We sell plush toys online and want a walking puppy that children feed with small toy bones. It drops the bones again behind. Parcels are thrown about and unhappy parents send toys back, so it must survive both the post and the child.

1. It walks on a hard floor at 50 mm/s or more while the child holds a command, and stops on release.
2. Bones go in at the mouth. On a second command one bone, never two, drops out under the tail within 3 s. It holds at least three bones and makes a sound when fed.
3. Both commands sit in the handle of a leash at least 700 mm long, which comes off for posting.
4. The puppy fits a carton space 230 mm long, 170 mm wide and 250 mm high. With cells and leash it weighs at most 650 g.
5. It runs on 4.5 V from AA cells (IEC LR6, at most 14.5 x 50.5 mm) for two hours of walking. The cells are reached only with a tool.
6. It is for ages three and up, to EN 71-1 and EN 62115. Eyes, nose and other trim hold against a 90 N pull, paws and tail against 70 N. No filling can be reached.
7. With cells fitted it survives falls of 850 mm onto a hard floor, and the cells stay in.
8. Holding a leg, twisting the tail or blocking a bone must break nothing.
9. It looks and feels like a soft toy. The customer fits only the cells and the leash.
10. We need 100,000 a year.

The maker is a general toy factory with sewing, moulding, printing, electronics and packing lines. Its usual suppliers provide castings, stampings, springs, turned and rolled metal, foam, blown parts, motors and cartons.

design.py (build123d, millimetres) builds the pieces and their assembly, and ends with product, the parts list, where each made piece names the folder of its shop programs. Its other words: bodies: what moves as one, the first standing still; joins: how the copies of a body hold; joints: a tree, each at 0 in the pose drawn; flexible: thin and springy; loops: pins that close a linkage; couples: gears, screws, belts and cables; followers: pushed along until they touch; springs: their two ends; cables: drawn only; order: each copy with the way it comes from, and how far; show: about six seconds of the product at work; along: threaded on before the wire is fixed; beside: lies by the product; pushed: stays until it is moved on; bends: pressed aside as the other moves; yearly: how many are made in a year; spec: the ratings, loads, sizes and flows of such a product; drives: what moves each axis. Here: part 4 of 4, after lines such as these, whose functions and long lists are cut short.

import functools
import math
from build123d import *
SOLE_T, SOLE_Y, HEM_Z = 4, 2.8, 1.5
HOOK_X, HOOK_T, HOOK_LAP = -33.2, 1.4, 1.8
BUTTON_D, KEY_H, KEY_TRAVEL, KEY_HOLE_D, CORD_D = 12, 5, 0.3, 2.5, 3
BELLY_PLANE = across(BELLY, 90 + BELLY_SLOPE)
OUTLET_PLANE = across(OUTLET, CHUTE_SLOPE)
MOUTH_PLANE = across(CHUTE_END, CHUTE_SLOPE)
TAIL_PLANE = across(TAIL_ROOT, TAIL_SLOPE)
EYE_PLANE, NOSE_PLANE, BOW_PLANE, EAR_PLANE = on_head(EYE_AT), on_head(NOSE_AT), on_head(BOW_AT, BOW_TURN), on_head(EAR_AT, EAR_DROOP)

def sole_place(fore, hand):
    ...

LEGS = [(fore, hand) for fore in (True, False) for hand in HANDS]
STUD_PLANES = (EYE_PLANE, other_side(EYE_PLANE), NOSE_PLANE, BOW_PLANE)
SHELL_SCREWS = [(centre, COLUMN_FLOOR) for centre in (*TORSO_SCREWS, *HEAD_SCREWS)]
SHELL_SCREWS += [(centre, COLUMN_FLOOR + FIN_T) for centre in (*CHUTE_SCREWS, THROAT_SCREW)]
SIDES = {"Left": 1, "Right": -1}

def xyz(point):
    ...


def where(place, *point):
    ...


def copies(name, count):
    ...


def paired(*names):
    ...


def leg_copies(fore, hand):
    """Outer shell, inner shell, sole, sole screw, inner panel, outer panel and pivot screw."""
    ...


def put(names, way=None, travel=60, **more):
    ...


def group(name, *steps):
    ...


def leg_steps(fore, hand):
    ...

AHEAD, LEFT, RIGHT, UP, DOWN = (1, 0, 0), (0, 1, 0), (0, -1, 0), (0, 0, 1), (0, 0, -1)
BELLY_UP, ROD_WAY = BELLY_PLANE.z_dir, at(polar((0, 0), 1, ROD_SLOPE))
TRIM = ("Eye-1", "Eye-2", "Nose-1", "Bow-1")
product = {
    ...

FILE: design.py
    "order": [
        group(
            "gearbox",
            put("Gearbox case-1"),
            put(["Motor can-1", "Motor rotor-1"], RIGHT),
            group("second shaft", put("Gear shaft-1"), put("Second gear-1", LEFT, 25)), put("@second shaft", RIGHT),
            group("pulley shaft", put("Pulley shaft-1"), put("First pinion-1", LEFT, 25)), put("@pulley shaft", RIGHT),
            group("crank", put("Crankshaft-1"), put("Eccentric-1", LEFT, 20), put("Cross pin-1", AHEAD, 15)), put("@crank", LEFT),
            *[put(name, RIGHT) for name in ("Crank gear-1", "Overload clutch-1", "Clutch spring-1")],
            # Each shaft stands before its loose parts go on; a stop in the press sets the depth of each tight gear
            *[put(name, RIGHT) for name in ("Gear shaft-2", "Coupler spring-1", "Coupler pinion-1", "Selector gear-1")],
            put("Coupler pinion-2", RIGHT), put("Coupler spring-2", RIGHT),
            group("idler", put("Gate shaft-1"), put("Idler gear-1", RIGHT, 25)), put("@idler", RIGHT),
            group("cam", put("Gate shaft-2"), put("Cam gear-1", RIGHT, 25)), put("@cam", RIGHT),
            put("Gate rod-1", RIGHT),
            group("lid", put("Gearbox lid-1"), put(["Leaf switch-1", "Switch leaf-1"], LEFT, 15)), put("@lid", RIGHT, 25),
            put(copies("Gearbox screw", 4), RIGHT, 20),
            put("Eccentric-2", RIGHT, 20), put("Cross pin-2", AHEAD, 30),
            put(["Motor pulley-1", "Big pulley-1"], LEFT, 15),
            put("Belt-1", in_place="wound"),  # it is stretched over the pulleys
        ),
        group(
            "chute",
            put("Left chute half-1"), put("Gate rocker-1", RIGHT, 15),
            put("Red bone-2", RIGHT, 15),  # it is fed in at the mouth, and slides round both bends to the gate
            put("Right chute half-1", RIGHT, 25), put("Throat LED-1", LEFT, 10), put("Throat phototransistor-1", RIGHT, 10),
            put("Gate spring-1", RIGHT, 15), put("Main board-1", RIGHT, 15), put(copies("Board screw", 2), RIGHT, 15),
        ),
        group(
            "battery box",
            put("Battery box-1"), put([*copies("End contact", 2), *copies("Bridge contact", 2)], BELLY_UP, 20),
            put(["Main switch-1", "Main switch slider-1"], BELLY_UP, 25), put("Door insert-1", BELLY_UP, 20),
        ),
        put("Left torso shell-1"),
        put("Leash jack-1", RIGHT), put("Jack nut-1", LEFT, 15),
        group("left link", put("Hip coupler-1"), put("Side link-1", RIGHT, 25), put("Tail arm-1", RIGHT, 15)), put("@left link", RIGHT),
        group("right link", put("Hip coupler-2"), put("Side link-2", LEFT, 25)),
        # A sprung pin of the fixture stands in the left link's hub, through the hole in the flank, until the crank pin takes its place
        *[put(name, RIGHT, 90) for name in ("Tail staff-1", "@battery box", "@chute", "@gearbox", "Relief spring-1", "@right link")],
        group("right shell", put("Right torso shell-1"), put("Speaker-1", LEFT, 40), put(copies("Speaker screw", 2), LEFT, 40)),
        put("@right shell", RIGHT),
        put("Left skull shell-1", LEFT), put("Right skull shell-1", RIGHT),
        put(copies("Shell screw", len(SHELL_SCREWS)), RIGHT),
        *[put(f"{flank} {name}-1", (0, hand, 0)) for name in ("body panel", "rump patch") for flank, hand in SIDES.items()],
        put("Outlet rim-1", -OUTLET_PLANE.z_dir, 25),
        *[put(f"{name}-1", in_place="poured") for name in (*paired("head filling"), "Tail filling")],  # all fibre is stuffed in
        group("left cheek", put("Left cheek panel-1"), put("Bow-1", BOW_PLANE.z_dir, 12), put("Lock washer-4", -BOW_PLANE.z_dir, 12)),
        group(
            "left face", put("Left face panel-1"), put("Eye-1", EYE_PLANE.z_dir, 12), put("Lock washer-1", -EYE_PLANE.z_dir, 12),
            put("Nose-1", NOSE_PLANE.z_dir, 12), put("Lock washer-3", -NOSE_PLANE.z_dir, 8),
        ),
        group("right face", put("Right face panel-1"), put("Eye-2", STUD_PLANES[1].z_dir, 12), put("Lock washer-2", -STUD_PLANES[1].z_dir, 12)),
        *[put(name, LEFT, 70) for name in ("Left crown panel-1", "@left cheek", "@left face", "Ear lining-1", "Left ear-1", "Left tail panel-1")],
        *[
            put(name, RIGHT, 70)
            for name in ("Right crown panel-1", "Right cheek panel-1", "@right face", "Ear lining-2", "Right ear-1", "Right tail panel-1")
        ],
        put("Mouth funnel-1", MOUTH_PLANE.z_dir, 25),
        put("Collar-1", in_place="tied"),  # it is laid round the neck and stitched shut
        *[step for fore, hand in LEGS for step in leg_steps(fore, hand)],
        put(copies("Cell", 3), -BELLY_UP, 25),
        # The washer is first pushed onto the screw behind the door, which is then hooked in and swung shut
        put("Keeper washer-1", -BELLY_UP, 10),
        put("Battery door-1", path=[xyz(BELLY_PLANE.x_dir * (HOOK_LAP + 0.1)), xyz(-BELLY_UP * 20)]), put("Door screw-1", -BELLY_UP, 15),
        group(
            "handle",
            put("Handle top-1"), put(copies("Button", 2), DOWN, 15),
            group("keys", put("Key board-1"), put(["Key switch-1", "Key plunger-1"], UP, 10), put(["Key switch-2", "Key plunger-2"], UP, 10)),
            put("@keys", DOWN, 15),
            put("Handle bottom-1", DOWN, 20), put(copies("Handle screw", 3), DOWN, 15),
        ),
        put("@handle", UP, 30), put("Leash plug-1", LEFT, 20), put("Lime bone-1", UP, 10), put("Red bone-1", -OUTLET_PLANE.z_dir, 20),
    ],
    "show": [
        {"move": {"walk button": -KEY_TRAVEL}, "seconds": 0.2},
        {"move": {"walk": 1440}, "seconds": 3, "steady": True},
        {"move": {"walk button": 0, "toilet button": -KEY_TRAVEL}, "seconds": 0.2},
        {"move": {"toilet": 290, "leaving bone": 30}, "seconds": 1.6, "steady": True},
        {"move": {"toilet button": 0, "waiting bone": 41}, "seconds": 0.6},
        {"move": {"toilet": 360}, "seconds": 0.4, "steady": True},
    ],
    "spec": {
        "grams": 500,
        "volts": 4.5,
        "loads": [  # the tension test of EN 71-1 on what a child can grip, and a child's hand on the paws and the tail
            *[{"on": name, "newtons": 90, "way": xyz(plane.z_dir)} for name, plane in zip(TRIM, STUD_PLANES)],
            *[
                {"on": leg_copies(fore, 1)[0], "newtons": 70, "way": list(way), "at": where(sole_place(fore, 1), 0, 0, SOLE_T)}
                for fore, way in ((True, AHEAD), (False, LEFT))
            ],
            {"on": "Tail staff-1", "newtons": 70, "way": xyz(TAIL_PLANE.z_dir)},
        ],
    },
}
